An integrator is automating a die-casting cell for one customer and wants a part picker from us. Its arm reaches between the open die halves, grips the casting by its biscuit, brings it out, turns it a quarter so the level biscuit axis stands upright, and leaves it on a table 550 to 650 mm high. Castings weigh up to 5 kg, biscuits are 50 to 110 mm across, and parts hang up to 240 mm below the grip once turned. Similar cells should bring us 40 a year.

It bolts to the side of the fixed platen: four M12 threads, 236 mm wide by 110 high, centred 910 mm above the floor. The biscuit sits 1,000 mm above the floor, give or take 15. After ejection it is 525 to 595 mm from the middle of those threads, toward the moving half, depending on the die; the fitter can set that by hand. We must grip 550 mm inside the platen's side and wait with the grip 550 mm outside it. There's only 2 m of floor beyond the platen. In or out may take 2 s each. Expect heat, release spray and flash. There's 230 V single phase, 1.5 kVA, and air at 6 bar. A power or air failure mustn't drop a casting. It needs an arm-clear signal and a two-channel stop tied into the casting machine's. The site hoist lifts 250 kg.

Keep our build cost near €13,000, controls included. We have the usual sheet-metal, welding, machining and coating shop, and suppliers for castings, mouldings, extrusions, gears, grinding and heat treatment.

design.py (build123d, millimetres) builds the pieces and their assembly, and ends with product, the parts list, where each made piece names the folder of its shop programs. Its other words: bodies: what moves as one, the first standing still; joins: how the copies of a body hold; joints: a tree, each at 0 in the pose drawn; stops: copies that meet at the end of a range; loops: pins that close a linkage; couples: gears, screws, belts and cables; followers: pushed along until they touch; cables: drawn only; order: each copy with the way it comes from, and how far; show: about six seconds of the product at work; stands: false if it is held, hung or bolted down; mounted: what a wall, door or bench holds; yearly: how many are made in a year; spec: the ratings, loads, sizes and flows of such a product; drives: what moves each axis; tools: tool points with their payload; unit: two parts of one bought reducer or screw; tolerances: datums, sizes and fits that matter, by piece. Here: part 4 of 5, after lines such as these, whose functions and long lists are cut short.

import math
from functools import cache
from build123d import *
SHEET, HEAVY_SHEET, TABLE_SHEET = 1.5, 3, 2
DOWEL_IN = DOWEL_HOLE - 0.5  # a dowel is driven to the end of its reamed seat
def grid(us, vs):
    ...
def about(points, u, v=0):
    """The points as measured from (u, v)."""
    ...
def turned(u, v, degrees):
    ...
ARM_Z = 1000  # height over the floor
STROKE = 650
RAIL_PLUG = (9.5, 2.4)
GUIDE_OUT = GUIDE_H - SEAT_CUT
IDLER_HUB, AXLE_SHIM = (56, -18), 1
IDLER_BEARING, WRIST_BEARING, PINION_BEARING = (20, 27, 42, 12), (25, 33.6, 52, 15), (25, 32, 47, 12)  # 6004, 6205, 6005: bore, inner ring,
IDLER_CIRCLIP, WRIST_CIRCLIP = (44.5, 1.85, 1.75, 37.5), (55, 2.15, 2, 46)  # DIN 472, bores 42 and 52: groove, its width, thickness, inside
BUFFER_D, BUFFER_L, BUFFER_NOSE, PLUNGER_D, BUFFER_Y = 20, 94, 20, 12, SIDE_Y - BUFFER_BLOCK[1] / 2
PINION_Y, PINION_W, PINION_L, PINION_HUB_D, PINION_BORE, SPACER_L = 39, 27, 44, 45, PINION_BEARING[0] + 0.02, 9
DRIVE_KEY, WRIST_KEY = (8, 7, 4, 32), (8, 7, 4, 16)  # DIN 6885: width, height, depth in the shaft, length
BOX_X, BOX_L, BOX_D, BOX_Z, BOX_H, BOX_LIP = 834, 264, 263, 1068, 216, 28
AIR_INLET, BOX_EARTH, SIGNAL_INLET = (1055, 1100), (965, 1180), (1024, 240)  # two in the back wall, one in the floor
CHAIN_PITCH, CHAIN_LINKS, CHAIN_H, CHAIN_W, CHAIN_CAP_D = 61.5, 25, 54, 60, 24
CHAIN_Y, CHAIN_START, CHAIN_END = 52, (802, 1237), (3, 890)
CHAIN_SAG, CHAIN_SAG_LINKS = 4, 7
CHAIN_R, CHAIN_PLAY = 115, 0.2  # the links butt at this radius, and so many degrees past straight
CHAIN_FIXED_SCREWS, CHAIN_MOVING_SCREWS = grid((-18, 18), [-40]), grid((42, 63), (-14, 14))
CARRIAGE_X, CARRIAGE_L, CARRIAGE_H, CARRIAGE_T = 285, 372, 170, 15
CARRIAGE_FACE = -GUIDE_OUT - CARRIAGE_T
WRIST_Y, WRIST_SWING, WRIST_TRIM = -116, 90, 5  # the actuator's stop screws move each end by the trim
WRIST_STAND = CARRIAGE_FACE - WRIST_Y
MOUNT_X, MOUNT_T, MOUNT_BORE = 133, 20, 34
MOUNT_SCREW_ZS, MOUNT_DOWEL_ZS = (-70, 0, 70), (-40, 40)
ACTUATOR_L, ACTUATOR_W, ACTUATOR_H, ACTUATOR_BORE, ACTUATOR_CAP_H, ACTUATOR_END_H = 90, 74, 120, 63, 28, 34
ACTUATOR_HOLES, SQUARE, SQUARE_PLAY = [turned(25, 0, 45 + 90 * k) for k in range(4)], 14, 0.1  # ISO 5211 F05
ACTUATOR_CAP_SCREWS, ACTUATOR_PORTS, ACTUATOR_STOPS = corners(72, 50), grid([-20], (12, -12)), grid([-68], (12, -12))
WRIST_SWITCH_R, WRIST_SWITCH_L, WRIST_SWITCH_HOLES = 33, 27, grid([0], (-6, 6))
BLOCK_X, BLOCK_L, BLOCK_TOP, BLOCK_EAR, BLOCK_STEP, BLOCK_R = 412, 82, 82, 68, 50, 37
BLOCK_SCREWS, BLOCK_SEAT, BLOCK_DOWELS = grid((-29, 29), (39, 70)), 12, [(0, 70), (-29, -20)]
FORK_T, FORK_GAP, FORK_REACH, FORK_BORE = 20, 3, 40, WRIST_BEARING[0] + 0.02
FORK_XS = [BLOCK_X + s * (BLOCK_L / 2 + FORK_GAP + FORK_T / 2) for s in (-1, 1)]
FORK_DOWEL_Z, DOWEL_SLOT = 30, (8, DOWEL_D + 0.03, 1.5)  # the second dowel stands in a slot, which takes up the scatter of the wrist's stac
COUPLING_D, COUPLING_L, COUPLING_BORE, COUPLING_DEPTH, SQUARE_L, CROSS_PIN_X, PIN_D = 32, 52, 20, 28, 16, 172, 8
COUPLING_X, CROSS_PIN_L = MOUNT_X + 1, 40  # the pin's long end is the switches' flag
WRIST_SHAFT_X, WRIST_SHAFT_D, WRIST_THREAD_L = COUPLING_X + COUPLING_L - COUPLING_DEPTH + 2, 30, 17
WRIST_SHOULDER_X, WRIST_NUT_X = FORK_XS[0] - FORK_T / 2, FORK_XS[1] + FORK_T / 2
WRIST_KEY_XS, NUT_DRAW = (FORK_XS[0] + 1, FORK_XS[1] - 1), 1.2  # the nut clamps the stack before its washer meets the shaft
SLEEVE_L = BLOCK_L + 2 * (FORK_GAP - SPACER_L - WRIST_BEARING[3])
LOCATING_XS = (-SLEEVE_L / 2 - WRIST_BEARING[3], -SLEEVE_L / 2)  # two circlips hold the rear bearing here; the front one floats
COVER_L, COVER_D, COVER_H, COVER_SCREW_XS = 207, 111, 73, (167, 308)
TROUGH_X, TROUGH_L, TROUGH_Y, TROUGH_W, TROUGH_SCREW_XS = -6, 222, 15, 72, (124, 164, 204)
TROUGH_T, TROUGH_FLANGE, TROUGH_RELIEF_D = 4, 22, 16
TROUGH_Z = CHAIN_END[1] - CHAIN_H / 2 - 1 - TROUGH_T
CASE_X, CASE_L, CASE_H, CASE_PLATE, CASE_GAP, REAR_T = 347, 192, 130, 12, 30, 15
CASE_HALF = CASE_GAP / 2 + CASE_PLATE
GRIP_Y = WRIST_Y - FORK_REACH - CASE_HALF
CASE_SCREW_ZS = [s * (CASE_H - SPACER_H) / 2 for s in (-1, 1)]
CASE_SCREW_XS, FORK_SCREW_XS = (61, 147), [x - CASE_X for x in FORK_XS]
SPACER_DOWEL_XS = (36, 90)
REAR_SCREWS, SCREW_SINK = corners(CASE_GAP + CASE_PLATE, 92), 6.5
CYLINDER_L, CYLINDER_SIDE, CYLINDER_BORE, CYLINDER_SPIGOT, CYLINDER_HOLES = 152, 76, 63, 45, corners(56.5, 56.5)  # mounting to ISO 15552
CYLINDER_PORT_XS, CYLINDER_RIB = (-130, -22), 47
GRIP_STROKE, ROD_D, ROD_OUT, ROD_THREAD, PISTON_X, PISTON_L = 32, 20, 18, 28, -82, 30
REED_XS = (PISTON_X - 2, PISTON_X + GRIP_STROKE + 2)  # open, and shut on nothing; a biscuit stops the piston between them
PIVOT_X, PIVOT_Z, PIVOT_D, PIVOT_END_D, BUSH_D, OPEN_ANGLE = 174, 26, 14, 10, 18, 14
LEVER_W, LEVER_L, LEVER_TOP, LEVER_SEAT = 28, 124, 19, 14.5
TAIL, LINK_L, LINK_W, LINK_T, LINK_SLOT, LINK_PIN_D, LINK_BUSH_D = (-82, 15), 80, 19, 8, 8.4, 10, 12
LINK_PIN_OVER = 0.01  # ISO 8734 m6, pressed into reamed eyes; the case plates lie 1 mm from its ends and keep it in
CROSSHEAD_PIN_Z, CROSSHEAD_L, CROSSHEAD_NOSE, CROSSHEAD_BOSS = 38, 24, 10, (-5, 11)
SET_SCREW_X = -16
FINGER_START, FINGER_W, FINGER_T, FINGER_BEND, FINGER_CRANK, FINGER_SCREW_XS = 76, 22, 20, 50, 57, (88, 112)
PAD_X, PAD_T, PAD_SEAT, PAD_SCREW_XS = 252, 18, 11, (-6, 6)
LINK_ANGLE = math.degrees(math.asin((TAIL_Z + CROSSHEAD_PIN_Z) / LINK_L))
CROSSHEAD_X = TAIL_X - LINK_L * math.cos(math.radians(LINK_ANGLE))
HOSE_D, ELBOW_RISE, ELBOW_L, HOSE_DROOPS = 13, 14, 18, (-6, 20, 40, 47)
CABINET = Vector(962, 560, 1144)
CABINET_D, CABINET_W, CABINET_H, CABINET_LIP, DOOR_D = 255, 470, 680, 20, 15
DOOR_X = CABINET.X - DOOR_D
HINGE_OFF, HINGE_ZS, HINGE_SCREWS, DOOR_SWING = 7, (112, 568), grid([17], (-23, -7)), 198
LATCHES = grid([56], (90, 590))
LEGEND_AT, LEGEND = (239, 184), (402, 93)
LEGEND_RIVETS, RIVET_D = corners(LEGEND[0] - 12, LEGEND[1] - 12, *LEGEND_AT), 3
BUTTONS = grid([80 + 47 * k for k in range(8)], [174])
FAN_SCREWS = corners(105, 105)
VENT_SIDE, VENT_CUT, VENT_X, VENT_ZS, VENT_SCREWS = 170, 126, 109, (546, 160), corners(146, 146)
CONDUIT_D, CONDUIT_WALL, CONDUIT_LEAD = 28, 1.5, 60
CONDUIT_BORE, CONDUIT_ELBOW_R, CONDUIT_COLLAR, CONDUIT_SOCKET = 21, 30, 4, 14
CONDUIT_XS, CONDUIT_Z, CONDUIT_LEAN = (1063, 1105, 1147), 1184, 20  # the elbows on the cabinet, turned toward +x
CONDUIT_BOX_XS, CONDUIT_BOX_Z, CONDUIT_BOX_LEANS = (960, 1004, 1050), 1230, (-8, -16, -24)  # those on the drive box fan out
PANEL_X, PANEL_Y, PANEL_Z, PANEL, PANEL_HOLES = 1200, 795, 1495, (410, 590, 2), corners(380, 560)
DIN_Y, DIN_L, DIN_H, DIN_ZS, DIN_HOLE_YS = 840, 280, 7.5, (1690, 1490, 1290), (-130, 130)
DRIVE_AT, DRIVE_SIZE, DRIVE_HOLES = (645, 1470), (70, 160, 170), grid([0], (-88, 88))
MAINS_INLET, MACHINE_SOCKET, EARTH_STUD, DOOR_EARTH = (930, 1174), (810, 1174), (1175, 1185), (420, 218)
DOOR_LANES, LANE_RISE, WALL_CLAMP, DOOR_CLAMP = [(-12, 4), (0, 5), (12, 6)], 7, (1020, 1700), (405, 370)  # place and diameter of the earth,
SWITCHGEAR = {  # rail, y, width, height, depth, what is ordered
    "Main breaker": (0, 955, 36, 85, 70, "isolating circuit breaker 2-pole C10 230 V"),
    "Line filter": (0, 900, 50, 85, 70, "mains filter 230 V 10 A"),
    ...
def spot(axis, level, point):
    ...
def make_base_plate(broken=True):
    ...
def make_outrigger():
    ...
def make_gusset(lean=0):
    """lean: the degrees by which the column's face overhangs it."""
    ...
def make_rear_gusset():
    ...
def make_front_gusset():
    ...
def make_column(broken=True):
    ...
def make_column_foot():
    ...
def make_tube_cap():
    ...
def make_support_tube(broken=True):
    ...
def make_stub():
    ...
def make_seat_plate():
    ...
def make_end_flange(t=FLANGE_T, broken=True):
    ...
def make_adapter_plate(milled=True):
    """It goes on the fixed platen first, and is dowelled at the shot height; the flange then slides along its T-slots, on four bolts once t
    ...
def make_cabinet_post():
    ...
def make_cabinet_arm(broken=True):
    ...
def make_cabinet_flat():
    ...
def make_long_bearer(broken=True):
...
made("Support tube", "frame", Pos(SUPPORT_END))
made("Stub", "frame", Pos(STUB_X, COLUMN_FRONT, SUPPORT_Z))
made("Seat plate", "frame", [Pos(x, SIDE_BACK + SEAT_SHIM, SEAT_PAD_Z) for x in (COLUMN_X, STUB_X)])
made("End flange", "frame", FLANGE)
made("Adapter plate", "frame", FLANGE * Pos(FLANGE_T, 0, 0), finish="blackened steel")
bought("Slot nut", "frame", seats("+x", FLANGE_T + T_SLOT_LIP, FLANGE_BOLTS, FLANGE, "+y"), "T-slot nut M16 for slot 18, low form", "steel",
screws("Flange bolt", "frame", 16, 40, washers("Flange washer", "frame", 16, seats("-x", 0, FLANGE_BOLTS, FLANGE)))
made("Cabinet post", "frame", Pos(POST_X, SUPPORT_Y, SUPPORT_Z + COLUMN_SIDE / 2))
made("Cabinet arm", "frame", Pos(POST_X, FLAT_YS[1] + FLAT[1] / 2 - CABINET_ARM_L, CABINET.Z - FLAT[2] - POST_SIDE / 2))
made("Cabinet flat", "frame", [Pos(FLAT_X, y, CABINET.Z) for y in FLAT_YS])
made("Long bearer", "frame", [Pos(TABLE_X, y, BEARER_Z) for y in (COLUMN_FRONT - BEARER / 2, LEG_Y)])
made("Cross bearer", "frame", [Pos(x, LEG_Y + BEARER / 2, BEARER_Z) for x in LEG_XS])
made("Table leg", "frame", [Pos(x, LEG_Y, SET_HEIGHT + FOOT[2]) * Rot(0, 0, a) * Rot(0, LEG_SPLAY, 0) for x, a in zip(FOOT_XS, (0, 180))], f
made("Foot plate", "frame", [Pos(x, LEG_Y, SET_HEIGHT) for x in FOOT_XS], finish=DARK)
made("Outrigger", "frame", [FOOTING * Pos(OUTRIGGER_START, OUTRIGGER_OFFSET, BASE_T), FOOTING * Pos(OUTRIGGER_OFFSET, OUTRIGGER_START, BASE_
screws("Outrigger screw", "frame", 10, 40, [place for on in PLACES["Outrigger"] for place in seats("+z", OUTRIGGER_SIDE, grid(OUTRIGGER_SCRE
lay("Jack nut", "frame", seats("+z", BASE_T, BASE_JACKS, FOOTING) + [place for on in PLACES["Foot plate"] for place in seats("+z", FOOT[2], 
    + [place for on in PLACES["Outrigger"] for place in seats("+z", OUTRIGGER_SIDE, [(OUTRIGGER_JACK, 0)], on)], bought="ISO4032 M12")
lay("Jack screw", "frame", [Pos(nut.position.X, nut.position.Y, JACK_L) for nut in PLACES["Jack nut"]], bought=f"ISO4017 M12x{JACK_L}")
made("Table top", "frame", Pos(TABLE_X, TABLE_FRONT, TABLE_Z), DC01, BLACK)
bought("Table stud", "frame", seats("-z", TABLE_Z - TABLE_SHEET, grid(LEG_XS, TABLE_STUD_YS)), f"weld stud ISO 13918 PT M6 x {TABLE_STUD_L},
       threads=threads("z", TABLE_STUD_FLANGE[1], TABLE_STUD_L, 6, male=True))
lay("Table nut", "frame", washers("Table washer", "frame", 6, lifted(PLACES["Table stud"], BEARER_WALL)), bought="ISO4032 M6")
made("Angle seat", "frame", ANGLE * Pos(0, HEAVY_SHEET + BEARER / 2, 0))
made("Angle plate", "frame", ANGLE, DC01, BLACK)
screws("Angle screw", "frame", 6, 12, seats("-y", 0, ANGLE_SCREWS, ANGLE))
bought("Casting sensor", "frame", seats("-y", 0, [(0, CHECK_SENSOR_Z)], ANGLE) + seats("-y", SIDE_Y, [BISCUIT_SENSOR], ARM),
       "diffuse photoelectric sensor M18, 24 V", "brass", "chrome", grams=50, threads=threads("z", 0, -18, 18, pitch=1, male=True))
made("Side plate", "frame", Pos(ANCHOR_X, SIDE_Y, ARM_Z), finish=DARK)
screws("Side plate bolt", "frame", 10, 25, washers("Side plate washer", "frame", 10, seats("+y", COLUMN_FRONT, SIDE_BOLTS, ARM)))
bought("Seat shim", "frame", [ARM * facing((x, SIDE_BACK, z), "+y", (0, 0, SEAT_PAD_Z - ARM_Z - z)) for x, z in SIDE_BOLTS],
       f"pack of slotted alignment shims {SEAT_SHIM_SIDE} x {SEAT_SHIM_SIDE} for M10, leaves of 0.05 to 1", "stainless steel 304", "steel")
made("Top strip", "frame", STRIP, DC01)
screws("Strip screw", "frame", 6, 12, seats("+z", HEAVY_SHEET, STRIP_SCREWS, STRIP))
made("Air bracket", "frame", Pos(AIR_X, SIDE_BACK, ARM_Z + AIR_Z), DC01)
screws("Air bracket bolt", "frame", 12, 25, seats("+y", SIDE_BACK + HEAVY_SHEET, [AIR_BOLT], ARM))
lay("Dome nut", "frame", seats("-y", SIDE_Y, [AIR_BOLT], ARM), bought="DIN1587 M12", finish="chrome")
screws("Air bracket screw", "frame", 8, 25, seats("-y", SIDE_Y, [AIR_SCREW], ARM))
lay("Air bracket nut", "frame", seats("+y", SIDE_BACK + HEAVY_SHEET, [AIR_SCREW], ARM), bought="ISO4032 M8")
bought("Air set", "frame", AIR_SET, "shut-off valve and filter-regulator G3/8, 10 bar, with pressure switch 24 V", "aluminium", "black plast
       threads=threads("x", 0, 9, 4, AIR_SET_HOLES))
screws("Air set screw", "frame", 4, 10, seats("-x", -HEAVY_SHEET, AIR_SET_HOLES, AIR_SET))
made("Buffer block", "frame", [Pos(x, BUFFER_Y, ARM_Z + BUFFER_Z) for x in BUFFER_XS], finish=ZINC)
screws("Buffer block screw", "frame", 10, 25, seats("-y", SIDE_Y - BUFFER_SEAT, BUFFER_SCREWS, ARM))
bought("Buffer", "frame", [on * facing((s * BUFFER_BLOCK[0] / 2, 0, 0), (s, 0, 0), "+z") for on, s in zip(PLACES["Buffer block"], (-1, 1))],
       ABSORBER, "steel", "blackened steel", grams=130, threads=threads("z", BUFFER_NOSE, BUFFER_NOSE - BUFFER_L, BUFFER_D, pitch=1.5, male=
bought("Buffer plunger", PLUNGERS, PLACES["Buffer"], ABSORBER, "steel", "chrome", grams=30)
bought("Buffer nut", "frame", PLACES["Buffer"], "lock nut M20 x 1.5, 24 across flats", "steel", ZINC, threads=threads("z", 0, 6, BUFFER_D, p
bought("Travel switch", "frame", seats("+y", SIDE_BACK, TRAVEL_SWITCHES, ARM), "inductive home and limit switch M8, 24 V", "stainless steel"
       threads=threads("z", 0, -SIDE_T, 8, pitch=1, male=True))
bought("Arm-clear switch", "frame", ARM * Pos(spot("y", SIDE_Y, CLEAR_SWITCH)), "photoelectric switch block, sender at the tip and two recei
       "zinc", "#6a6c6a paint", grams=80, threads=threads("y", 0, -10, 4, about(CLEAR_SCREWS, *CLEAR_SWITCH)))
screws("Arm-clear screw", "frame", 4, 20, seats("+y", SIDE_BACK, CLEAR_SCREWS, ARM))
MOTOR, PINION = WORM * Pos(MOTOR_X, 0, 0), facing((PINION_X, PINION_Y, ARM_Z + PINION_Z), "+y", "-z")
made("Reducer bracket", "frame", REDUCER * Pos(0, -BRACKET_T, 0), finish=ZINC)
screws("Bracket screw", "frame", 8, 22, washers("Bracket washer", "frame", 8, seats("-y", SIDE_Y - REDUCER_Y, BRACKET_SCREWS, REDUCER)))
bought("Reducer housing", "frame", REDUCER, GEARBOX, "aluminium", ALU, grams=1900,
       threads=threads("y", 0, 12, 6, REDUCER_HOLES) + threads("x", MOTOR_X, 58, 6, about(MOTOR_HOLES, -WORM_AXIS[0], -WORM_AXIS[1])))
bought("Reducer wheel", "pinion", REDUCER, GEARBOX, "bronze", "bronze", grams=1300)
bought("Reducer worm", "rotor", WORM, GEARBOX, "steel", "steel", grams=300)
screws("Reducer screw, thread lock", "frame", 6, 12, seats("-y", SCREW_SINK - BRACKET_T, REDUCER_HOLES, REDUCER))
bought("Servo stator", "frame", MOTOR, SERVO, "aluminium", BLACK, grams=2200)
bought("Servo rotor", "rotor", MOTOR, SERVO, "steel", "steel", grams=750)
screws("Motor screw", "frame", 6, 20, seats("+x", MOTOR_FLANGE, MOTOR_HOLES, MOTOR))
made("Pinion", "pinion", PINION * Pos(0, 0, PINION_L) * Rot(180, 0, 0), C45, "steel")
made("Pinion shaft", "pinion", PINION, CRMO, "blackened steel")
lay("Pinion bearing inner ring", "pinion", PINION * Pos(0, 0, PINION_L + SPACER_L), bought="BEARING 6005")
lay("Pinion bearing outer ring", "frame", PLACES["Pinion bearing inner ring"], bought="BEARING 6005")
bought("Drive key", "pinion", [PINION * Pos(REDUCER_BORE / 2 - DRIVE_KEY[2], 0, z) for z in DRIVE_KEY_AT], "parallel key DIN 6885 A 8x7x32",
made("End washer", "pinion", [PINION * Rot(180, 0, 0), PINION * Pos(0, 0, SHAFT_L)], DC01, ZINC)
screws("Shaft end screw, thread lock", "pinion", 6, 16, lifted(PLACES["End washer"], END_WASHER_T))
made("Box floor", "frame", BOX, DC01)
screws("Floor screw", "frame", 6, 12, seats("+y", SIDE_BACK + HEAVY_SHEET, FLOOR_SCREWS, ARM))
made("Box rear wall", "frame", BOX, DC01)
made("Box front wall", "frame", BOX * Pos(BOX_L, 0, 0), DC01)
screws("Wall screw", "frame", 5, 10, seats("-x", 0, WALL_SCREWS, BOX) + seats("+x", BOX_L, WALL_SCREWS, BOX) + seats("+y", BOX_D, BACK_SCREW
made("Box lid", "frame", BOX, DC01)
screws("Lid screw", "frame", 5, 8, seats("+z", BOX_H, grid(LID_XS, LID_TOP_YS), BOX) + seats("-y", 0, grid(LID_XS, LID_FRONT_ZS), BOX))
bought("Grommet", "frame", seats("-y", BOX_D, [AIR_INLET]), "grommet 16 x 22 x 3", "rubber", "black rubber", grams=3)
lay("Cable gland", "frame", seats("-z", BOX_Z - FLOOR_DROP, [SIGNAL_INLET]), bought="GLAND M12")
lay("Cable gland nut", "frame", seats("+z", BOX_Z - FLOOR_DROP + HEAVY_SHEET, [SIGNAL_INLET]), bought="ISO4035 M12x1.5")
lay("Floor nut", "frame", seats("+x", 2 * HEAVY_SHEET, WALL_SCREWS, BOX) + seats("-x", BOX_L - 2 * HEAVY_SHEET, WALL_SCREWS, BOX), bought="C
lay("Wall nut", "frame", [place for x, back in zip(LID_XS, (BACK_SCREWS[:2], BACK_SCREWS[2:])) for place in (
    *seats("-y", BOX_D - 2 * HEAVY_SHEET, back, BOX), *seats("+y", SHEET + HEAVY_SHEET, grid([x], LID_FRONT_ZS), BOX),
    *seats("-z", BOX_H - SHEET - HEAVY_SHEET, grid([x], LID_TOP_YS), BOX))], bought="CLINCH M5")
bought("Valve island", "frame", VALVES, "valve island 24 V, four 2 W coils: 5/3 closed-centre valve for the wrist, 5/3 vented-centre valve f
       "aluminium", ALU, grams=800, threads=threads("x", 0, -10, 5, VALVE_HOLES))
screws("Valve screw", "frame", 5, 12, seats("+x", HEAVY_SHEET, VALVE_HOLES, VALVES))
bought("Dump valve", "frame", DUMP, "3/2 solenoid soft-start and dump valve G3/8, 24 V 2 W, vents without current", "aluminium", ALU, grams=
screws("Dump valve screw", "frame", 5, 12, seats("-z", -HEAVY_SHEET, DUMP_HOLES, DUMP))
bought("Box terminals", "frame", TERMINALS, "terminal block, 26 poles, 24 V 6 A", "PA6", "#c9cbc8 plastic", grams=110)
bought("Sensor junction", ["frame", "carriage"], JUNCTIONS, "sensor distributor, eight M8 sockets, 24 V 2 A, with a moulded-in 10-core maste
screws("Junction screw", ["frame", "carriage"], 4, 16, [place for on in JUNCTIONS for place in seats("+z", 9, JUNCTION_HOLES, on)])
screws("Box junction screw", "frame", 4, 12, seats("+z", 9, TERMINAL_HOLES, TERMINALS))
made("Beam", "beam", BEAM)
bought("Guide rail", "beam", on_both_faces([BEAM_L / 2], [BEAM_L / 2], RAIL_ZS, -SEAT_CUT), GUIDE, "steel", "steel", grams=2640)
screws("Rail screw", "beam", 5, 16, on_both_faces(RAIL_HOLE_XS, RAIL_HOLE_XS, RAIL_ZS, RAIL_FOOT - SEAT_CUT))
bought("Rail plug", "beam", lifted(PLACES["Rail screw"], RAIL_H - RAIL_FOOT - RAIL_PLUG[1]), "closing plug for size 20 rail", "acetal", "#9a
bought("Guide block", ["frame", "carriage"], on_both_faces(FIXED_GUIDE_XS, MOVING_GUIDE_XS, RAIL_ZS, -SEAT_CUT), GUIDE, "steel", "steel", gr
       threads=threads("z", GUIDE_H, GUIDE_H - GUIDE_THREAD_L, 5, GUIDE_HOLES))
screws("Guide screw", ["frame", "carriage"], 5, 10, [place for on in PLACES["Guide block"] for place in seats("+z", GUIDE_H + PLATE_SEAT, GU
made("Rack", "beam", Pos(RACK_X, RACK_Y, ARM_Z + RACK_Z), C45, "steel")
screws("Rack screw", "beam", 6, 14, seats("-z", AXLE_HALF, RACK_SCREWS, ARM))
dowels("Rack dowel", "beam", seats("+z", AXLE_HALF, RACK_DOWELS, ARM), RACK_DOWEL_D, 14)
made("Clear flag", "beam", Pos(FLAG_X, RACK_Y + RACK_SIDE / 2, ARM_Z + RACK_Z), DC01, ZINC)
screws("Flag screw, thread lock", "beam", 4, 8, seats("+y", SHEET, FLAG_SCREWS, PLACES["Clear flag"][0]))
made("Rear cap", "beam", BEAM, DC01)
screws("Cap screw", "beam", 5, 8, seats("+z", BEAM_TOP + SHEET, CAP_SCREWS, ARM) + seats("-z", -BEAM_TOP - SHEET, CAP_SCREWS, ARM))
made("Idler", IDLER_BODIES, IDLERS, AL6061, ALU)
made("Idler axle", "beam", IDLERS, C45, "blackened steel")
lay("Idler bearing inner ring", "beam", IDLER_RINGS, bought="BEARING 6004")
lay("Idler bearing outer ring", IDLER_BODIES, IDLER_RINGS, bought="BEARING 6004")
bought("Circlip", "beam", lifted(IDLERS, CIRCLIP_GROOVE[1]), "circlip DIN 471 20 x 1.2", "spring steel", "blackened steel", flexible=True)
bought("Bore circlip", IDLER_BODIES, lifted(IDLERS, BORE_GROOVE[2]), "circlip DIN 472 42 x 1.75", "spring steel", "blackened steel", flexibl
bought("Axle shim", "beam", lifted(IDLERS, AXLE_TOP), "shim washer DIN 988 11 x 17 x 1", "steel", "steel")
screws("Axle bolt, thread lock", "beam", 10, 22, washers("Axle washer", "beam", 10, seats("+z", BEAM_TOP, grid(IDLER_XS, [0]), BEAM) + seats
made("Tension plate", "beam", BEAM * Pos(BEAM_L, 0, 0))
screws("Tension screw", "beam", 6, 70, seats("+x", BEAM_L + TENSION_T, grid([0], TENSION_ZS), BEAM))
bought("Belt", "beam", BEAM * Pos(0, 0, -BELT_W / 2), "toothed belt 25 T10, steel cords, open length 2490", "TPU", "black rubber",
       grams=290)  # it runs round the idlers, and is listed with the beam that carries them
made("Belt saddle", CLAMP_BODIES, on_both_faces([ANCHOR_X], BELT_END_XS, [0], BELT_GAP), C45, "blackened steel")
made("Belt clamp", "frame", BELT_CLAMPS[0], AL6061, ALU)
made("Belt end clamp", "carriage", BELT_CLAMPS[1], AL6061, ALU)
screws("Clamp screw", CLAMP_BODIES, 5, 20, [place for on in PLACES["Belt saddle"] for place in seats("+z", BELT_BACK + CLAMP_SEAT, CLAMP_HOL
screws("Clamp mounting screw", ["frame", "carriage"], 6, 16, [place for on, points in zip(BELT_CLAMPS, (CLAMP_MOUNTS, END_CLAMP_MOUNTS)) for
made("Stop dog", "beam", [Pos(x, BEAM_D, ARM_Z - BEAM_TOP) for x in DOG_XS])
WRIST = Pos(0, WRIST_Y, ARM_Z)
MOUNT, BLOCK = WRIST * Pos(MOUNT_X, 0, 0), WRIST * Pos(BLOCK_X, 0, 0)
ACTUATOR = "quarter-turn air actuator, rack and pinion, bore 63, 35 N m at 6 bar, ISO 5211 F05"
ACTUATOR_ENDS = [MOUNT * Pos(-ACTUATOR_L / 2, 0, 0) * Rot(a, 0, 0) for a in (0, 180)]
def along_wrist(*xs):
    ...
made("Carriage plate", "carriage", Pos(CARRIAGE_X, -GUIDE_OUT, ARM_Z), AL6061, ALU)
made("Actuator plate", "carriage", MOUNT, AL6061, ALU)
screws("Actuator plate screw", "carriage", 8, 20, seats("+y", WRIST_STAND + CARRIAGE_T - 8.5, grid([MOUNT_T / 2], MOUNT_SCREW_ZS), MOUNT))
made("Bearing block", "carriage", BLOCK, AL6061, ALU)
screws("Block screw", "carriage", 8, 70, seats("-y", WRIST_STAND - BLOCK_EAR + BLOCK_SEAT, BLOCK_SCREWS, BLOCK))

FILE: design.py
dowels("Carriage dowel", "carriage", [place for on, points in ((MOUNT, grid([MOUNT_T / 2], MOUNT_DOWEL_ZS)), (BLOCK, BLOCK_DOWELS)) for place in seats("+y", WRIST_STAND - DOWEL_IN, points, on)])
bought("Actuator body", "carriage", MOUNT, ACTUATOR, "aluminium", "#a9a7a6 paint", grams=800,
       threads=[*threads("x", 0, -12, 6, ACTUATOR_HOLES), *threads("y", -ACTUATOR_W / 2, 9 - ACTUATOR_W / 2, 13, ACTUATOR_PORTS, 1.337),
                *[t for s in (-1, 1) for t in threads("z", s * ACTUATOR_H / 2, s * (ACTUATOR_H / 2 - 14), 6, about(ACTUATOR_CAP_SCREWS, ACTUATOR_L / 2))]])
ACTUATOR_FACES = lifted(ACTUATOR_ENDS, ACTUATOR_H / 2)
bought("Actuator cap", "carriage", ACTUATOR_FACES[0], ACTUATOR, "aluminium", "#5aa2e0 paint", grams=110)
bought("Actuator end cover", "carriage", ACTUATOR_FACES[1], ACTUATOR, "aluminium", BLUE, grams=360)
screws("Actuator cap screw", "carriage", 6, 16, [place for on in ACTUATOR_FACES for place in seats("+z", 6, ACTUATOR_CAP_SCREWS, on)], ZINC)
bought("Actuator pinion", "wrist", MOUNT, ACTUATOR, CRMO, "steel", grams=290, threads=threads("x", -ACTUATOR_L - 16, -ACTUATOR_L - 4, 6))
bought("Actuator piston", ["upper piston", "lower piston"], ACTUATOR_ENDS, ACTUATOR, "aluminium", ALU, grams=130)
bought("Actuator indicator", "wrist", MOUNT * Pos(-ACTUATOR_L - 1, 0, 0), ACTUATOR, "PP", "#4a7fc0 plastic", grams=15)
screws("Indicator screw", "wrist", 6, 10, seats("-x", -ACTUATOR_L - 18, [(0, 0)], MOUNT), ZINC)
screws("Actuator screw", "carriage", 6, 20, seats("+x", MOUNT_T - 9, ACTUATOR_HOLES, MOUNT))
bought("Wrist switch", "carriage", [MOUNT * Rot(a, 0, 0) * Pos(MOUNT_T, WRIST_SWITCH_R, 0) for a in (0, WRIST_SWING)], "inductive position switch, block type, 24 V", "PBT", "black plastic", grams=20)
screws("Wrist switch screw", "carriage", 4, 35, seats("+x", MOUNT_T + WRIST_SWITCH_L, WRIST_SWITCH_SCREWS, MOUNT))
made("Coupling", "wrist", along_wrist(COUPLING_X), CRMO, "blackened steel")
bought("Cross pin", "wrist", seats("+y", -COUPLING_D / 2, [(CROSS_PIN_X, 0)], WRIST, "+z"), f"slotted spring pin ISO 8752 {PIN_D} x {CROSS_PIN_L}", "spring steel", "blackened steel")
made("Wrist shaft", "wrist", along_wrist(WRIST_SHAFT_X), CRMO, "blackened steel")
WRIST_RINGS = along_wrist(BLOCK_X + LOCATING_XS[0], BLOCK_X + SLEEVE_L / 2)
lay("Wrist bearing inner ring", "wrist", WRIST_RINGS, bought="BEARING 6205")
lay("Wrist bearing outer ring", "carriage", WRIST_RINGS, bought="BEARING 6205")
bought("Wrist circlip", "carriage", along_wrist(BLOCK_X + LOCATING_XS[0], BLOCK_X + LOCATING_XS[1] + WRIST_CIRCLIP[2]), "circlip DIN 472 52 x 2", "spring steel", "blackened steel", flexible=True)
made("Inner sleeve", "wrist", along_wrist(BLOCK_X - SLEEVE_L / 2), C45, "blackened steel")
made("Spacer ring", ["wrist", "wrist", "pinion"], [*along_wrist(FORK_XS[0] + FORK_T / 2, FORK_XS[1] - FORK_T / 2 - SPACER_L), PINION * Pos(0, 0, PINION_L)], C45, "blackened steel")
made("Fork arm", "wrist", [WRIST * Pos(x, 0, 0) for x in FORK_XS], C45, ZINC)
bought("Wrist key", "wrist", [on * Pos(WRIST_BEARING[0] / 2 - WRIST_KEY[2], 0, 0) for on in along_wrist(*WRIST_KEY_XS)], "parallel key DIN 6885 A 8x7x16", "steel", "steel")
lay("Wrist nut, thread lock", "wrist", washers("Wrist washer", "wrist", 20, along_wrist(WRIST_NUT_X)), bought="ISO4035 M20x1.5")
made("Wrist cover", "carriage", Pos(MOUNT_X, -GUIDE_OUT, ARM_Z + CARRIAGE_H / 2), DC01)
screws("Cover screw", "carriage", 5, 10, seats("+z", CARRIAGE_H / 2 + SHEET, grid(COVER_SCREW_XS, [CARRIAGE_FACE + CARRIAGE_T / 2]), ARM))
made("Chain bracket", "carriage", Pos(TROUGH_X, TROUGH_Y, TROUGH_Z))
screws("Chain bracket screw, thread lock", "carriage", 6, 16, seats("-z", -CARRIAGE_H / 2 - TROUGH_T, grid(TROUGH_SCREW_XS, [CARRIAGE_FACE + CARRIAGE_T / 2]), ARM))

# Gripper
CASE = Pos(CASE_X, GRIP_Y, ARM_Z)
CYLINDER, CROSSHEAD = CASE * Pos(-REAR_T, 0, 0), CASE * Pos(CROSSHEAD_X, 0, 0)
FINGERS, LINKS = ["upper finger", "lower finger"], ["upper link", "lower link"]
LEVERS = [CASE * Rot(a, 0, 0) * Pos(PIVOT_X, 0, PIVOT_Z) * Rot(0, -OPEN_ANGLE, 0) for a in (0, 180)]
TOGGLES = [CROSSHEAD * Rot(a, 0, 0) * Pos(0, -LINK_SLOT / 2, -CROSSHEAD_PIN_Z) * Rot(0, -LINK_ANGLE, 0) for a in (0, 180)]

AIR_CYLINDER = f"profile air cylinder, bore {CYLINDER_BORE}, stroke {GRIP_STROKE}, 6 bar, magnetic piston"
made("Case back plate", "wrist", CASE * Pos(0, CASE_GAP / 2, 0), AL7075, ALU)
made("Case front plate", "wrist", CASE * Pos(0, -CASE_GAP / 2, 0), AL7075, ALU)
made("Case spacer", "wrist", [CASE * Pos(0, 0, z) for z in CASE_SCREW_ZS], C45, ZINC)
dowels("Spacer dowel", "wrist", [place for on in PLACES["Case spacer"] for place in seats("+y", CASE_GAP / 2 - DOWEL_IN, grid(SPACER_DOWEL_XS, [0]), on)])
made("Case rear plate", "wrist", CASE, AL7075, ALU)
screws("Case screw", "wrist", 6, 45, seats("-y", SCREW_SINK - CASE_HALF, grid(CASE_SCREW_XS, CASE_SCREW_ZS), CASE))
screws("Fork screw", "wrist", 6, 60, seats("-y", SCREW_SINK - CASE_HALF, grid(FORK_SCREW_XS, CASE_SCREW_ZS), CASE))
dowels("Fork dowel", "wrist", seats("-y", CASE_HALF + DOWEL_IN, grid(FORK_SCREW_XS, [FORK_DOWEL_Z]), CASE))
screws("Rear plate screw", "wrist", 5, 25, seats("-x", 0, REAR_SCREWS, CYLINDER))
bought("Cylinder barrel", "wrist", CYLINDER, AIR_CYLINDER, "aluminium", "#cfd0d4 paint", grams=1100,
       threads=threads("x", 0, -17, 8, CYLINDER_HOLES) + threads("y", -CYLINDER_RIB, 9 - CYLINDER_RIB, 13, grid(CYLINDER_PORT_XS, [0]), 1.337))
bought("Cylinder rod", "rod", CYLINDER, AIR_CYLINDER, "steel", "chrome", grams=450, threads=threads("x", ROD_OUT, ROD_OUT + ROD_THREAD, 16, pitch=1.5, male=True))
screws("Cylinder screw, thread lock", "wrist", 8, 20, seats("+x", -9, CYLINDER_HOLES, CASE))
bought("Reed switch", "wrist", [CYLINDER * Pos(x, -CYLINDER_SIDE / 2, 20) for x in REED_XS], "reed switch for cylinder slot, 24 V, with slot clip", "PA6", "#b8b9c0 plastic", grams=5)
made("Crosshead", "rod", CROSSHEAD, "ductile iron", "blackened steel")
lay("Rod nut", "rod", seats("-x", -CROSSHEAD_L, [(0, 0)], CROSSHEAD, "+z"), bought="ISO4035 M16x1.5")
lay("Crosshead set screw", "rod", seats("-y", -LEVER_W / 2, [(SET_SCREW_X, 0)], CROSSHEAD), bought="ISO4026 M6x6")
made("Toggle link", LINKS, TOGGLES, C45, "blackened steel")
bought("Link bush", LINKS, [place for on in TOGGLES for place in seats("+y", -LINK_T / 2, grid((0, LINK_L), [0]), on)], "wrapped bronze bush 10 x 12 x 8", "bronze", "bronze")
bought("Link pin", ["rod", "rod", *FINGERS], [on * facing((x, (LINK_SLOT - LEVER_W) / 2, 0), "+y") for x in (0, LINK_L) for on in TOGGLES],
       f"hardened and ground dowel pin ISO 8734 {LINK_PIN_D} m6 x {LEVER_W}", "bearing steel 100Cr6", "steel")
made("Finger lever", FINGERS, LEVERS, C45, ZINC)
made("Pivot bush", FINGERS, [on * facing((0, -BUSH_L / 2, 0), "+y") for on in LEVERS], "phosphor bronze", "bronze")
made("Pivot pin", "wrist", seats("-y", 0, PIVOTS, CASE), CRMO, "blackened steel")
made("Finger", FINGERS, [on * Rot(a, 0, 0) * Pos(FINGER_START, 0, 0) for on, a in zip(LEVERS, (0, 180))], C45, ZINC)
screws("Finger screw, thread lock", FINGERS, 6, 16, [place for on in LEVERS for place in seats("+z", LEVER_SEAT, grid(FINGER_SCREW_XS, [0]), on)], ZINC)
made("Jaw pad", FINGERS, [on * Pos(PAD_X - FINGER_START, -FINGER_CRANK, 0) * Rot(0, a, 0) for on, a in zip(PLACES["Finger"], (0, 180))],
     CRMO, "blackened steel")  # alloy steel 1.7225
screws("Pad screw", FINGERS, 5, 20, [place for on in PLACES["Jaw pad"] for place in seats("-y", -PAD_SEAT, grid(PAD_SCREW_XS, [0]), on)])
PORTS = [*[point_on(MOUNT, x, -ACTUATOR_W / 2, z) for x, z in ACTUATOR_PORTS], *[point_on(CYLINDER, x, -CYLINDER_RIB, 0) for x in CYLINDER_PORT_XS]]
ELBOWS = [facing(port, "-y", "-x") * Rot(0, 0, droop) for port, droop in zip(PORTS, HOSE_DROOPS)]
ELBOW_THREAD = threads("z", 0, -8, 13, pitch=1.337, male=True)
bought("Throttle elbow", "carriage", ELBOWS[:2], "exhaust throttle elbow G1/4 for 8 mm tube", "brass", "steel", grams=35, threads=ELBOW_THREAD)
# It sits in the port that closes the jaws, so that a burst hose cannot open them
bought("Check valve", "wrist", ELBOWS[2], "pilot check valve G1/4 with exhaust throttle and hand release, for 8 mm tube, pilot port for 4 mm tube", "brass", "steel", grams=90, threads=ELBOW_THREAD)
bought("Throttle tee", "wrist", ELBOWS[3], "exhaust throttle elbow G1/4 for 8 mm tube, with a branch for 4 mm tube", "brass", "steel", grams=40, threads=ELBOW_THREAD)
bought("Sleeve tie", ["carriage", "wrist"], [on * facing((ELBOW_L, 0, ELBOW_RISE), "+x", "+y") for on in ELBOWS], "cable tie 3 mm", "PA6", "black plastic",
       flexible=True)  # drawn without its head


# Cable chain
def chain_pivots(headings):
    pivots = [CHAIN_START]
    for heading in headings:
        pivots.append(tuple(a + b for a, b in zip(pivots[-1], turned(CHAIN_PITCH, 0, heading))))
    return pivots


def chain_headings(travel):
    """The way each link points when the beam is out by travel: the upper run sags a little, and the bend rolls along it."""
    start, length = 15 - travel / CHAIN_PITCH, 8.5
    for _ in range(40):
        ramps = [[min(max(share, 0), 1) for share in ((k + 0.5 - start) / CHAIN_SAG_LINKS + 1, (k + 0.5 - start) / length)] for k in range(CHAIN_LINKS)]
        sag = CHAIN_SAG * max(0, 1 - 1.5 * travel / STROKE)
        headings = [180 + sag * a + (180 - sag) * b for a, b in ramps]
        x, z = chain_pivots(headings)[-1]
        longer = (z - CHAIN_END[1]) * math.pi / 2 / CHAIN_PITCH
        start, length = start + (x - CHAIN_END[0] - 2 * travel) / 2 / CHAIN_PITCH - longer / 2, length + longer
    return headings


def chain_bends(travel):
    headings = chain_headings(travel)
    return [b - a for a, b in zip([180, *headings], headings)]


CHAIN = f"closed cable chain, pitch {CHAIN_PITCH}, {CHAIN_H} x {CHAIN_W}, R{CHAIN_R}, no back-bend, end brackets with strain relief and brass inserts"
CHAIN_PIVOTS, CHAIN_BENDS = chain_pivots(chain_headings(0)), chain_bends(0)
CHAIN_BODIES = [f"chain link {k + 1}" for k in range(CHAIN_LINKS)]
CHAIN_FIXED, CHAIN_MOVING = Location(spot("y", CHAIN_Y, CHAIN_START), (0, 180, 0)), Pos(spot("y", CHAIN_Y, CHAIN_END))
bought("Chain fixed end", "frame", CHAIN_FIXED, CHAIN, "PA6-GF30", "#2c2d30 plastic", grams=75, threads=threads("x", CHAIN_LUG_X, CHAIN_LUG_X - 10, 5, CHAIN_LUG_HOLES))
bought("Chain link", CHAIN_BODIES, [Location(spot("y", CHAIN_Y, p), (0, -a, 0)) for p, a in zip(CHAIN_PIVOTS, chain_headings(0))], CHAIN, "PA6-GF30", "#2c2d30 plastic", grams=85)
bought("Chain moving end", "carriage", CHAIN_MOVING, CHAIN, "PA6-GF30", "#2c2d30 plastic", grams=100, threads=threads("z", -CHAIN_H / 2 - 1, 7 - CHAIN_H / 2, 6, CHAIN_MOVING_SCREWS))
bought("Chain pivot cap", ["frame", *CHAIN_BODIES], [facing(spot("y", CHAIN_Y + s * CHEEK_YS[1], p), (0, s, 0)) for p in CHAIN_PIVOTS for s in (-1, 1)], CHAIN, "acetal", "#d2c22e plastic", grams=3)
screws("Chain fixed screw", "frame", 5, 12, seats("-x", BOX_X, about(CHAIN_FIXED_SCREWS, -CHAIN_Y, -CHAIN_START[1])))
screws("Chain moving screw", "carriage", 6, 12, seats("-z", TROUGH_Z - CHAIN_END[1], CHAIN_MOVING_SCREWS, CHAIN_MOVING))

# Cabinet
SHELL, DOOR, BACK_PANEL = Pos(CABINET), Pos(DOOR_X, CABINET.Y, CABINET.Z), Pos(PANEL_X, PANEL_Y, PANEL_Z)
CABINET_BACK, CABINET_FAR = CABINET.X + CABINET_D, CABINET.Y + CABINET_W
HINGES = [SHELL * Pos(-0.5, CABINET_W + HINGE_OFF, z) for z in HINGE_ZS]
LATCH_BODIES, LATCH = ["lower latch", "upper latch"], "quarter-turn cam latch with wing knob"
CONTROLS = seats("-x", -SHEET, BUTTONS, DOOR, (0, 1, 1))
made("Cabinet shell", "frame", SHELL, DC01)
made("Cabinet floor", "frame", SHELL * Pos(0, CABINET_W / 2, 0), DC01)
made("Cabinet roof", "frame", SHELL * Pos(0, CABINET_W / 2, CABINET_H) * Rot(180, 0, 0), DC01)
screws("Cabinet bolt", "frame", 8, 16, washers("Cabinet washer", "frame", 8, seats("+z", CABINET.Z + HEAVY_SHEET, CABINET_BOLTS)))
made("Door", "door", DOOR, DC01)
bought("Frame hinge", "frame", HINGES, "lift-off hinge 60", S235, "blackened steel")
bought("Door hinge", "door", HINGES, "lift-off hinge 60", S235, "blackened steel")
lay("Hinge nut", "frame", seats("-y", CABINET_W - SHEET, HINGE_NUTS, SHELL), bought="CLINCH M5")
screws("Hinge screw", "frame", 5, 10, seats("+y", CABINET_W + HINGE_OFF - 2, HINGE_NUTS, SHELL))
bought("Door seal", "door", DOOR, "self-adhesive EPDM foam seal 6 x 18", "foam", "black rubber", grams=30)
bought("Latch housing", "door", seats("-x", 0, LATCHES, DOOR, "-y"), LATCH, "zinc", "chrome", grams=45, threads=threads("z", 0, -16, 22, pitch=1.5, male=True))
bought("Latch knob", LATCH_BODIES, PLACES["Latch housing"], LATCH, "zinc", "chrome", grams=30, threads=threads("z", -DOOR_D - SHEET - 3.5, -8, 4))
bought("Latch nut", "door", seats("+x", SHEET, LATCHES, DOOR), "panel nut M22 x 1.5", "steel", ZINC, threads=threads("z", 0, 4, 22, pitch=1.5))
bought("Latch cam", LATCH_BODIES, lifted(PLACES["Latch knob"], -DOOR_D - SHEET), "latch cam 45 with lead-in ramp", "steel", ZINC)
screws("Cam screw", LATCH_BODIES, 4, 6, seats("+x", DOOR_D + SHEET + 4, LATCHES, DOOR))
made("Legend strip", "door", DOOR * Pos(0, *LEGEND_AT), "aluminium 5052-H32", "#b5b366 paint")
lay("Legend rivet", "door", seats("-x", -SHEET, LEGEND_RIVETS, DOOR), bought="RIVET 3x3")
CABLE_CLAMPS = seats("-y", CABINET_FAR - SHEET, [WALL_CLAMP], x="+x") + seats("+x", SHEET, [DOOR_CLAMP], DOOR, "-y")
bought("Cable clamp", ["frame", "door"], CABLE_CLAMPS, "self-adhesive cable clamp, three ways", "PA6", "grey plastic")
bought("Black button", "door", CONTROLS[0], "push button 22 mm, 24 V 3 A, black", "PA6", "black plastic", grams=20, threads=(BUTTON_THREAD := threads("z", 0, -14, 22, pitch=1, male=True)))
bought("Green button", "door", [CONTROLS[1], CONTROLS[5]], "push button 22 mm, 24 V 3 A, green", "PA6", "#2f8a4c plastic", grams=20, threads=BUTTON_THREAD)
bought("Yellow button", "door", CONTROLS[2], "push button 22 mm, 24 V 3 A, yellow", "PA6", "#c9b83a plastic", grams=20, threads=BUTTON_THREAD)
bought("Selector switch", "door", CONTROLS[3:5], "selector switch 22 mm, 24 V 3 A", "PA6", "black plastic", grams=25, threads=BUTTON_THREAD)
bought("Red button", "door", CONTROLS[6], "push button 22 mm, 24 V 3 A, red", "PA6", "#7a2328 plastic", grams=20, threads=BUTTON_THREAD)
bought("Emergency stop button", "door", CONTROLS[7], "emergency stop mushroom button 40 mm, latching, two contacts 24 V 3 A", "PA6", "#c0352b plastic", grams=45, threads=BUTTON_THREAD)
bought("Ring nut", "door", seats("+x", SHEET, BUTTONS, DOOR), "ring nut M22 x 1", "PA6", "grey plastic", threads=threads("z", 0, 6, 22, pitch=1))
VENTS = [SHELL * facing((VENT_X, y, z), side, "+x") for y, z, side in zip((0, CABINET_W), VENT_ZS, ("-y", "+y"))]
bought("Vent grille", "frame", VENTS, "louvred filter grille 170 with brass inserts", "ABS", "#dcdde2 plastic", grams=130, threads=threads("z", 0, 5.5, 4, VENT_SCREWS) + threads("z", -12, -1, 4, FAN_SCREWS))
bought("Fan", "frame", VENTS[1], "fan 120 x 25, 24 V 4 W", "PBT", "black plastic", grams=160)
screws("Fan screw", "frame", 4, 35, seats("-z", -37, FAN_SCREWS, VENTS[1]))
screws("Vent screw", "frame", 4, 6, [place for on in VENTS for place in seats("-z", -SHEET, VENT_SCREWS, on)])
CABINET_GLANDS = seats("-y", CABINET.Y, grid(CONDUIT_XS, [CONDUIT_Z]), x=leaning(CONDUIT_LEAN))
BOX_GLANDS = [facing((x, BOX_D, CONDUIT_BOX_Z), "+y", leaning(lean)) for x, lean in zip(CONDUIT_BOX_XS, CONDUIT_BOX_LEANS)]
M25 = threads("z", 0, -10, 25, pitch=1.5, male=True)
bought("Conduit elbow", "frame", CABINET_GLANDS + BOX_GLANDS, "conduit elbow gland M25 with locking clip", "PA6", "#8d9094 plastic", grams=40, threads=M25)
CONDUITS = ["Conduit", "Middle conduit", "Outer conduit"]
for k, conduit in enumerate(CONDUITS):
    bought(conduit, "frame", Location(), f"flexible PVC conduit {CONDUIT_D} with wire helix, {conduit_arch(k).length + 2 * CONDUIT_SOCKET:.0f} long", "PVC", "#8d9094 plastic",
           grams=130, flexible=True)
bought("Mains inlet", "frame", seats("+x", CABINET_BACK, [MAINS_INLET]), "keyed mains inlet connector 230 V 16 A, two poles and earth", "PA6", "black plastic", grams=60, threads=M25)
bought("Machine socket", "frame", seats("+x", CABINET_BACK, [MACHINE_SOCKET]), "keyed 12-pole connector 24 V for the casting machine's signals", "zinc", "chrome", grams=60, threads=M25)
bought("Gland nut", "frame", [on * facing((0, 0, -t), "-z") for places, t in ((CABINET_GLANDS + PLACES["Mains inlet"], SHEET), (BOX_GLANDS, HEAVY_SHEET), (PLACES["Machine socket"], SHEET))
                              for on in places],
       "gland lock nut M25 x 1.5", "brass", ZINC, threads=threads("z", 0, 4, 25, pitch=1.5))
lay("Panel standoff", "frame", seats("-x", CABINET_BACK - PANEL_X, PANEL_HOLES, BACK_PANEL), bought="STANDOFF M6x15")
made("Back panel", "frame", BACK_PANEL, "galvanised steel DX51D", ZINC)
screws("Panel screw", "frame", 6, 12, seats("-x", 0, PANEL_HOLES, BACK_PANEL))
bought("DIN rail", "frame", [Pos(PANEL_X, DIN_Y, z) for z in DIN_ZS], "DIN rail 35 x 7.5, 280 long", "steel", ZINC)
screws("DIN rail screw", "frame", 4, 6, seats("-x", PANEL_X - 1, DIN_SCREWS))
for device, (rail, y, width, height, depth, what) in SWITCHGEAR.items():
    bought(device, "frame", Pos(PANEL_X - DIN_H, y, DIN_ZS[rail]), what + ", with rail clip", "PC", "#c9cbc8 plastic", grams=round(width * height * depth / 1400, -1))
bought("Servo drive", "frame", Pos(PANEL_X, *DRIVE_AT), "servo drive 230 V 750 W, 5 A, 15 A peak, with brake output and safe torque off", "PC", "#3a3c40 plastic", grams=1400)
screws("Drive screw", "frame", 4, 10, seats("-x", PANEL_X - 4, DRIVE_SCREWS))
lay("Earth stud", ["frame", "door", "frame"], seats("-y", CABINET_FAR, [EARTH_STUD]) + seats("+x", 0, [DOOR_EARTH], DOOR) + seats("-y", BOX_D, [BOX_EARTH]), bought="STUD M6x16")
lay("Earth nut", ["frame", "door", "frame"], [on * Pos(0, 0, t) for on, t in zip(PLACES["Earth stud"], (SHEET, SHEET, HEAVY_SHEET))], bought="ISO4032 M6")
screws("Earth screw", "frame", 6, 10, seats("+z", CABINET.Z, [STAND_EARTH]), ZINC)


def placed(name, piece=None):
    if piece is None:
        make, *sizes = FASTENERS[name]
        piece = make(*sizes)
    return [place * piece for place in PLACES[name]]


if __name__ == "__main__":
    assembly = Compound(children=[
        *placed("Base plate", make_base_plate()),  # Base plate
        *placed("Gusset", make_gusset()),  # Gusset
        *placed("Rear gusset", make_rear_gusset()),  # Rear gusset
        *placed("Front gusset", make_front_gusset()),  # Front gusset
        *placed("Column foot", make_column_foot()),  # Column foot
        *placed("Column", make_column()),  # Column
        *placed("Tube cap", make_tube_cap()),  # Tube cap
        *placed("Support tube", make_support_tube()),  # Support tube
        *placed("Stub", make_stub()),  # Stub

        *placed("Seat plate", make_seat_plate()),  # Seat plate
        *placed("End flange", make_end_flange()),  # End flange
        *placed("Adapter plate", make_adapter_plate()),  # Adapter plate
        *placed("Slot nut", make_slot_nut()),  # Slot nut
        *placed("Flange washer"),  # Flange washer
        *placed("Flange bolt"),  # Flange bolt
        *placed("Cabinet post", make_cabinet_post()),  # Cabinet post
        *placed("Cabinet arm", make_cabinet_arm()),  # Cabinet arm
        *placed("Cabinet flat", make_cabinet_flat()),  # Cabinet flat
        *placed("Long bearer", make_long_bearer()),  # Long bearer
        *placed("Cross bearer", make_cross_bearer()),  # Cross bearer
        *placed("Table leg", make_table_leg()),  # Table leg
        *placed("Foot plate", make_foot_plate()),  # Foot plate
        *placed("Outrigger", make_outrigger()),  # Outrigger
        *placed("Outrigger screw"),  # Outrigger screw
        *placed("Jack nut", make_nut(12, 18, 10.8)),  # Jack nut
        *placed("Jack screw", make_jack_screw()),  # Jack screw
        *placed("Table top", make_table_top()),  # Table top
        *placed("Table stud", make_weld_stud()),  # Table stud
        *placed("Table washer"),  # Table washer
        *placed("Table nut", make_nut(6, 10, 5.2)),  # Table nut
        *placed("Angle seat", make_angle_seat()),  # Angle seat
        *placed("Angle plate", make_angle_plate()),  # Angle plate
        *placed("Angle screw"),  # Angle screw
        *placed("Casting sensor", make_casting_sensor()),  # Casting sensor
        *placed("Side plate", make_side_plate()),  # Side plate
        *placed("Side plate washer"),  # Side plate washer
        *placed("Side plate bolt"),  # Side plate bolt
        *placed("Seat shim", make_seat_shim()),  # Seat shim
        *placed("Top strip", make_top_strip()),  # Top strip
        *placed("Strip screw"),  # Strip screw
        *placed("Air bracket", make_air_bracket()),  # Air bracket
        *placed("Air bracket bolt"),  # Air bracket bolt
        *placed("Dome nut", make_dome_nut()),  # Dome nut
        *placed("Air bracket screw"),  # Air bracket screw
        *placed("Air bracket nut", make_nut(8, 13, 6.8)),  # Air bracket nut
        *placed("Air set", make_air_set()),  # Air set
        *placed("Air set screw"),  # Air set screw
        *placed("Buffer block", make_buffer_block()),  # Buffer block
        *placed("Buffer block screw"),  # Buffer block screw
        *placed("Buffer", make_buffer()),  # Buffer
        *placed("Buffer plunger", make_buffer_plunger()),  # Buffer plunger
        *placed("Buffer nut", make_nut(BUFFER_D, 24, 6)),  # Buffer nut
        *placed("Travel switch", make_travel_switch()),  # Travel switch
        *placed("Arm-clear switch", make_clear_switch()),  # Arm-clear switch
        *placed("Arm-clear screw"),  # Arm-clear screw
        *placed("Reducer bracket", make_reducer_bracket()),  # Reducer bracket
        *placed("Bracket washer"),  # Bracket washer
        *placed("Bracket screw"),  # Bracket screw
        *placed("Reducer housing", make_reducer_housing()),  # Reducer housing
        *placed("Reducer wheel", make_reducer_wheel()),  # Reducer wheel
        *placed("Reducer worm", make_reducer_worm()),  # Reducer worm
        *placed("Reducer screw, thread lock"),  # Reducer screw, thread lock
        *placed("Servo stator", make_servo_stator()),  # Servo stator
        *placed("Servo rotor", make_servo_rotor()),  # Servo rotor
        *placed("Motor screw"),  # Motor screw
        *placed("Pinion", make_pinion()),  # Pinion
        *placed("Pinion shaft", make_pinion_shaft()),  # Pinion shaft
        *placed("Pinion bearing inner ring", make_inner_ring(*PINION_BEARING)),  # Pinion bearing inner ring
        *placed("Pinion bearing outer ring", make_outer_ring(*PINION_BEARING)),  # Pinion bearing outer ring
        *placed("Drive key", make_key(DRIVE_KEY)),  # Drive key
        *placed("End washer", make_end_washer()),  # End washer
        *placed("Shaft end screw, thread lock"),  # Shaft end screw, thread lock
        *placed("Box floor", make_box_floor()),  # Box floor
        *placed("Floor screw"),  # Floor screw
        *placed("Box rear wall", make_box_rear_wall()),  # Box rear wall
        *placed("Box front wall", make_box_front_wall()),  # Box front wall
        *placed("Wall screw"),  # Wall screw
        *placed("Box lid", make_box_lid()),  # Box lid
        *placed("Lid screw"),  # Lid screw
        *placed("Grommet", make_grommet()),  # Grommet
        *placed("Cable gland", make_cable_gland()),  # Cable gland
        *placed("Cable gland nut", make_nut(12, 18, 6)),  # Cable gland nut
        *placed("Floor nut", make_clinch_nut()),  # Floor nut
        *placed("Wall nut", make_clinch_nut()),  # Wall nut
        *placed("Valve island", make_valve_island()),  # Valve island
        *placed("Valve screw"),  # Valve screw
        *placed("Dump valve", make_dump_valve()),  # Dump valve
        *placed("Dump valve screw"),  # Dump valve screw
        *placed("Box terminals", make_box_terminals()),  # Box terminals
        *placed("Sensor junction", make_sensor_junction()),  # Sensor junction
        *placed("Junction screw"),  # Junction screw
        *placed("Box junction screw"),  # Box junction screw
        *placed("Beam", make_beam()),  # Beam
        *placed("Guide rail", make_rail()),  # Guide rail
        *placed("Rail screw"),  # Rail screw
        *placed("Rail plug", make_stud(*RAIL_PLUG)),  # Rail plug
        *placed("Guide block", make_guide_block()),  # Guide block
        *placed("Guide screw"),  # Guide screw
        *placed("Rack", make_rack()),  # Rack
        *placed("Rack screw"),  # Rack screw
        *placed("Rack dowel"),  # Rack dowel
        *placed("Clear flag", make_clear_flag()),  # Clear flag
        *placed("Flag screw, thread lock"),  # Flag screw, thread lock
        *placed("Rear cap", make_rear_cap()),  # Rear cap
        *placed("Cap screw"),  # Cap screw
        *placed("Idler", make_idler()),  # Idler
        *placed("Idler axle", make_idler_axle()),  # Idler axle
        *placed("Idler bearing inner ring", make_inner_ring(*IDLER_BEARING)),  # Idler bearing inner ring
        *placed("Idler bearing outer ring", make_outer_ring(*IDLER_BEARING)),  # Idler bearing outer ring
        *placed("Circlip", make_circlip()),  # Circlip
        *placed("Bore circlip", make_bore_circlip(*IDLER_CIRCLIP)),  # Bore circlip
        *placed("Axle shim", make_ring(11, 17, AXLE_SHIM)),  # Axle shim
        *placed("Axle washer"),  # Axle washer
        *placed("Axle bolt, thread lock"),  # Axle bolt, thread lock
        *placed("Tension plate", make_tension_plate()),  # Tension plate
        *placed("Tension screw"),  # Tension screw
        *placed("Belt", make_belt()),  # Belt
        *placed("Belt saddle", make_belt_saddle()),  # Belt saddle
        *placed("Belt clamp", make_belt_clamp()),  # Belt clamp
        *placed("Belt end clamp", make_belt_end_clamp()),  # Belt end clamp
        *placed("Clamp screw"),  # Clamp screw
        *placed("Clamp mounting screw"),  # Clamp mounting screw
        *placed("Stop dog", make_stop_dog()),  # Stop dog
        *placed("Carriage plate", make_carriage_plate()),  # Carriage plate
        *placed("Actuator plate", make_actuator_plate()),  # Actuator plate
        *placed("Actuator plate screw"),  # Actuator plate screw
        *placed("Bearing block", make_bearing_block()),  # Bearing block
        *placed("Block screw"),  # Block screw
        *placed("Carriage dowel"),  # Carriage dowel
        *placed("Actuator body", make_actuator_body()),  # Actuator body
        *placed("Actuator cap", make_actuator_cap()),  # Actuator cap
        *placed("Actuator end cover", make_actuator_end_cover()),  # Actuator end cover
        *placed("Actuator cap screw"),  # Actuator cap screw
        *placed("Actuator pinion", make_actuator_pinion()),  # Actuator pinion
        *placed("Actuator piston", make_actuator_piston()),  # Actuator piston
        *placed("Actuator indicator", make_actuator_indicator()),  # Actuator indicator
        *placed("Indicator screw"),  # Indicator screw
        *placed("Actuator screw"),  # Actuator screw
        *placed("Wrist switch", make_wrist_switch()),  # Wrist switch
        *placed("Wrist switch screw"),  # Wrist switch screw
        *placed("Coupling", make_coupling()),  # Coupling
        *placed("Cross pin", make_cross_pin()),  # Cross pin
        *placed("Wrist shaft", make_wrist_shaft()),  # Wrist shaft
        *placed("Wrist bearing inner ring", make_inner_ring(*WRIST_BEARING)),  # Wrist bearing inner ring
        *placed("Wrist bearing outer ring", make_outer_ring(*WRIST_BEARING)),  # Wrist bearing outer ring
        *placed("Wrist circlip", make_bore_circlip(*WRIST_CIRCLIP)),  # Wrist circlip
        *placed("Inner sleeve", make_inner_sleeve()),  # Inner sleeve
        *placed("Spacer ring", make_spacer_ring()),  # Spacer ring
        *placed("Fork arm", make_fork_arm()),  # Fork arm
        *placed("Wrist key", make_key(WRIST_KEY)),  # Wrist key
        *placed("Wrist washer"),  # Wrist washer
        *placed("Wrist nut, thread lock", make_nut(20, 30, 10)),  # Wrist nut, thread lock
        *placed("Wrist cover", make_wrist_cover()),  # Wrist cover
        *placed("Cover screw"),  # Cover screw
        *placed("Chain bracket", make_chain_bracket()),  # Chain bracket
        *placed("Chain bracket screw, thread lock"),  # Chain bracket screw, thread lock
        *placed("Case back plate", make_case_back_plate()),  # Case back plate
        *placed("Case front plate", make_case_front_plate()),  # Case front plate
        *placed("Case spacer", make_case_spacer()),  # Case spacer
        *placed("Spacer dowel"),  # Spacer dowel
        *placed("Case rear plate", make_case_rear_plate()),  # Case rear plate
        *placed("Case screw"),  # Case screw
        *placed("Fork screw"),  # Fork screw
        *placed("Fork dowel"),  # Fork dowel
        *placed("Rear plate screw"),  # Rear plate screw
        *placed("Cylinder barrel", make_cylinder_barrel()),  # Cylinder barrel
        *placed("Cylinder rod", make_cylinder_rod()),  # Cylinder rod
        *placed("Cylinder screw, thread lock"),  # Cylinder screw, thread lock
        *placed("Reed switch", make_reed_switch()),  # Reed switch
        *placed("Crosshead", make_crosshead()),  # Crosshead
        *placed("Rod nut", make_nut(16, 24, 8)),  # Rod nut
        *placed("Crosshead set screw", make_stud(6, -6)),  # Crosshead set screw
        *placed("Toggle link", make_toggle_link()),  # Toggle link
        *placed("Link bush", make_link_bush()),  # Link bush
        *placed("Link pin", make_pin(LINK_PIN_D + LINK_PIN_OVER, LEVER_W)),  # Link pin
        *placed("Finger lever", make_finger_lever()),  # Finger lever
        *placed("Pivot bush", make_pivot_bush()),  # Pivot bush
        *placed("Pivot pin", make_pivot_pin()),  # Pivot pin
        *placed("Finger", make_finger()),  # Finger
        *placed("Finger screw, thread lock"),  # Finger screw, thread lock
        *placed("Jaw pad", make_jaw_pad()),  # Jaw pad
        *placed("Pad screw"),  # Pad screw
        *placed("Throttle elbow", make_throttle_elbow()),  # Throttle elbow
        *placed("Check valve", make_check_valve()),  # Check valve
        *placed("Throttle tee", make_throttle_tee()),  # Throttle tee
        *placed("Sleeve tie", make_ring(HOSE_D, HOSE_D + 2, 3)),  # Sleeve tie
        *placed("Chain fixed end", make_chain_fixed_end()),  # Chain fixed end
        *placed("Chain link", make_chain_link()),  # Chain link
        *placed("Chain moving end", make_chain_moving_end()),  # Chain moving end
        *placed("Chain pivot cap", make_chain_pivot_cap()),  # Chain pivot cap
        *placed("Chain fixed screw"),  # Chain fixed screw
        *placed("Chain moving screw"),  # Chain moving screw
        *placed("Cabinet shell", make_cabinet_shell()),  # Cabinet shell
        *placed("Cabinet floor", make_cabinet_floor()),  # Cabinet floor
        *placed("Cabinet roof", make_cabinet_roof()),  # Cabinet roof
        *placed("Cabinet washer"),  # Cabinet washer
        *placed("Cabinet bolt"),  # Cabinet bolt
        *placed("Door", make_door()),  # Door
        *placed("Frame hinge", make_frame_hinge()),  # Frame hinge
        *placed("Door hinge", make_door_hinge()),  # Door hinge
        *placed("Hinge nut", make_clinch_nut()),  # Hinge nut
        *placed("Hinge screw"),  # Hinge screw
        *placed("Door seal", make_door_seal()),  # Door seal
        *placed("Latch housing", make_latch_housing()),  # Latch housing
        *placed("Latch knob", make_latch_knob()),  # Latch knob
        *placed("Latch nut", make_nut(22, 27, 4)),  # Latch nut
        *placed("Latch cam", make_latch_cam()),  # Latch cam
        *placed("Cam screw"),  # Cam screw
        *placed("Legend strip", make_legend_strip()),  # Legend strip
        *placed("Legend rivet", make_rivet()),  # Legend rivet
        *placed("Cable clamp", make_cable_clamp()),  # Cable clamp
        *placed("Black button", make_push_button()),  # Black button
        *placed("Green button", make_push_button()),  # Green button
        *placed("Yellow button", make_push_button()),  # Yellow button
        *placed("Selector switch", make_selector_switch()),  # Selector switch
        *placed("Red button", make_push_button()),  # Red button
        *placed("Emergency stop button", make_stop_button()),  # Emergency stop button
        *placed("Ring nut", make_nut(22, 27, 6)),  # Ring nut
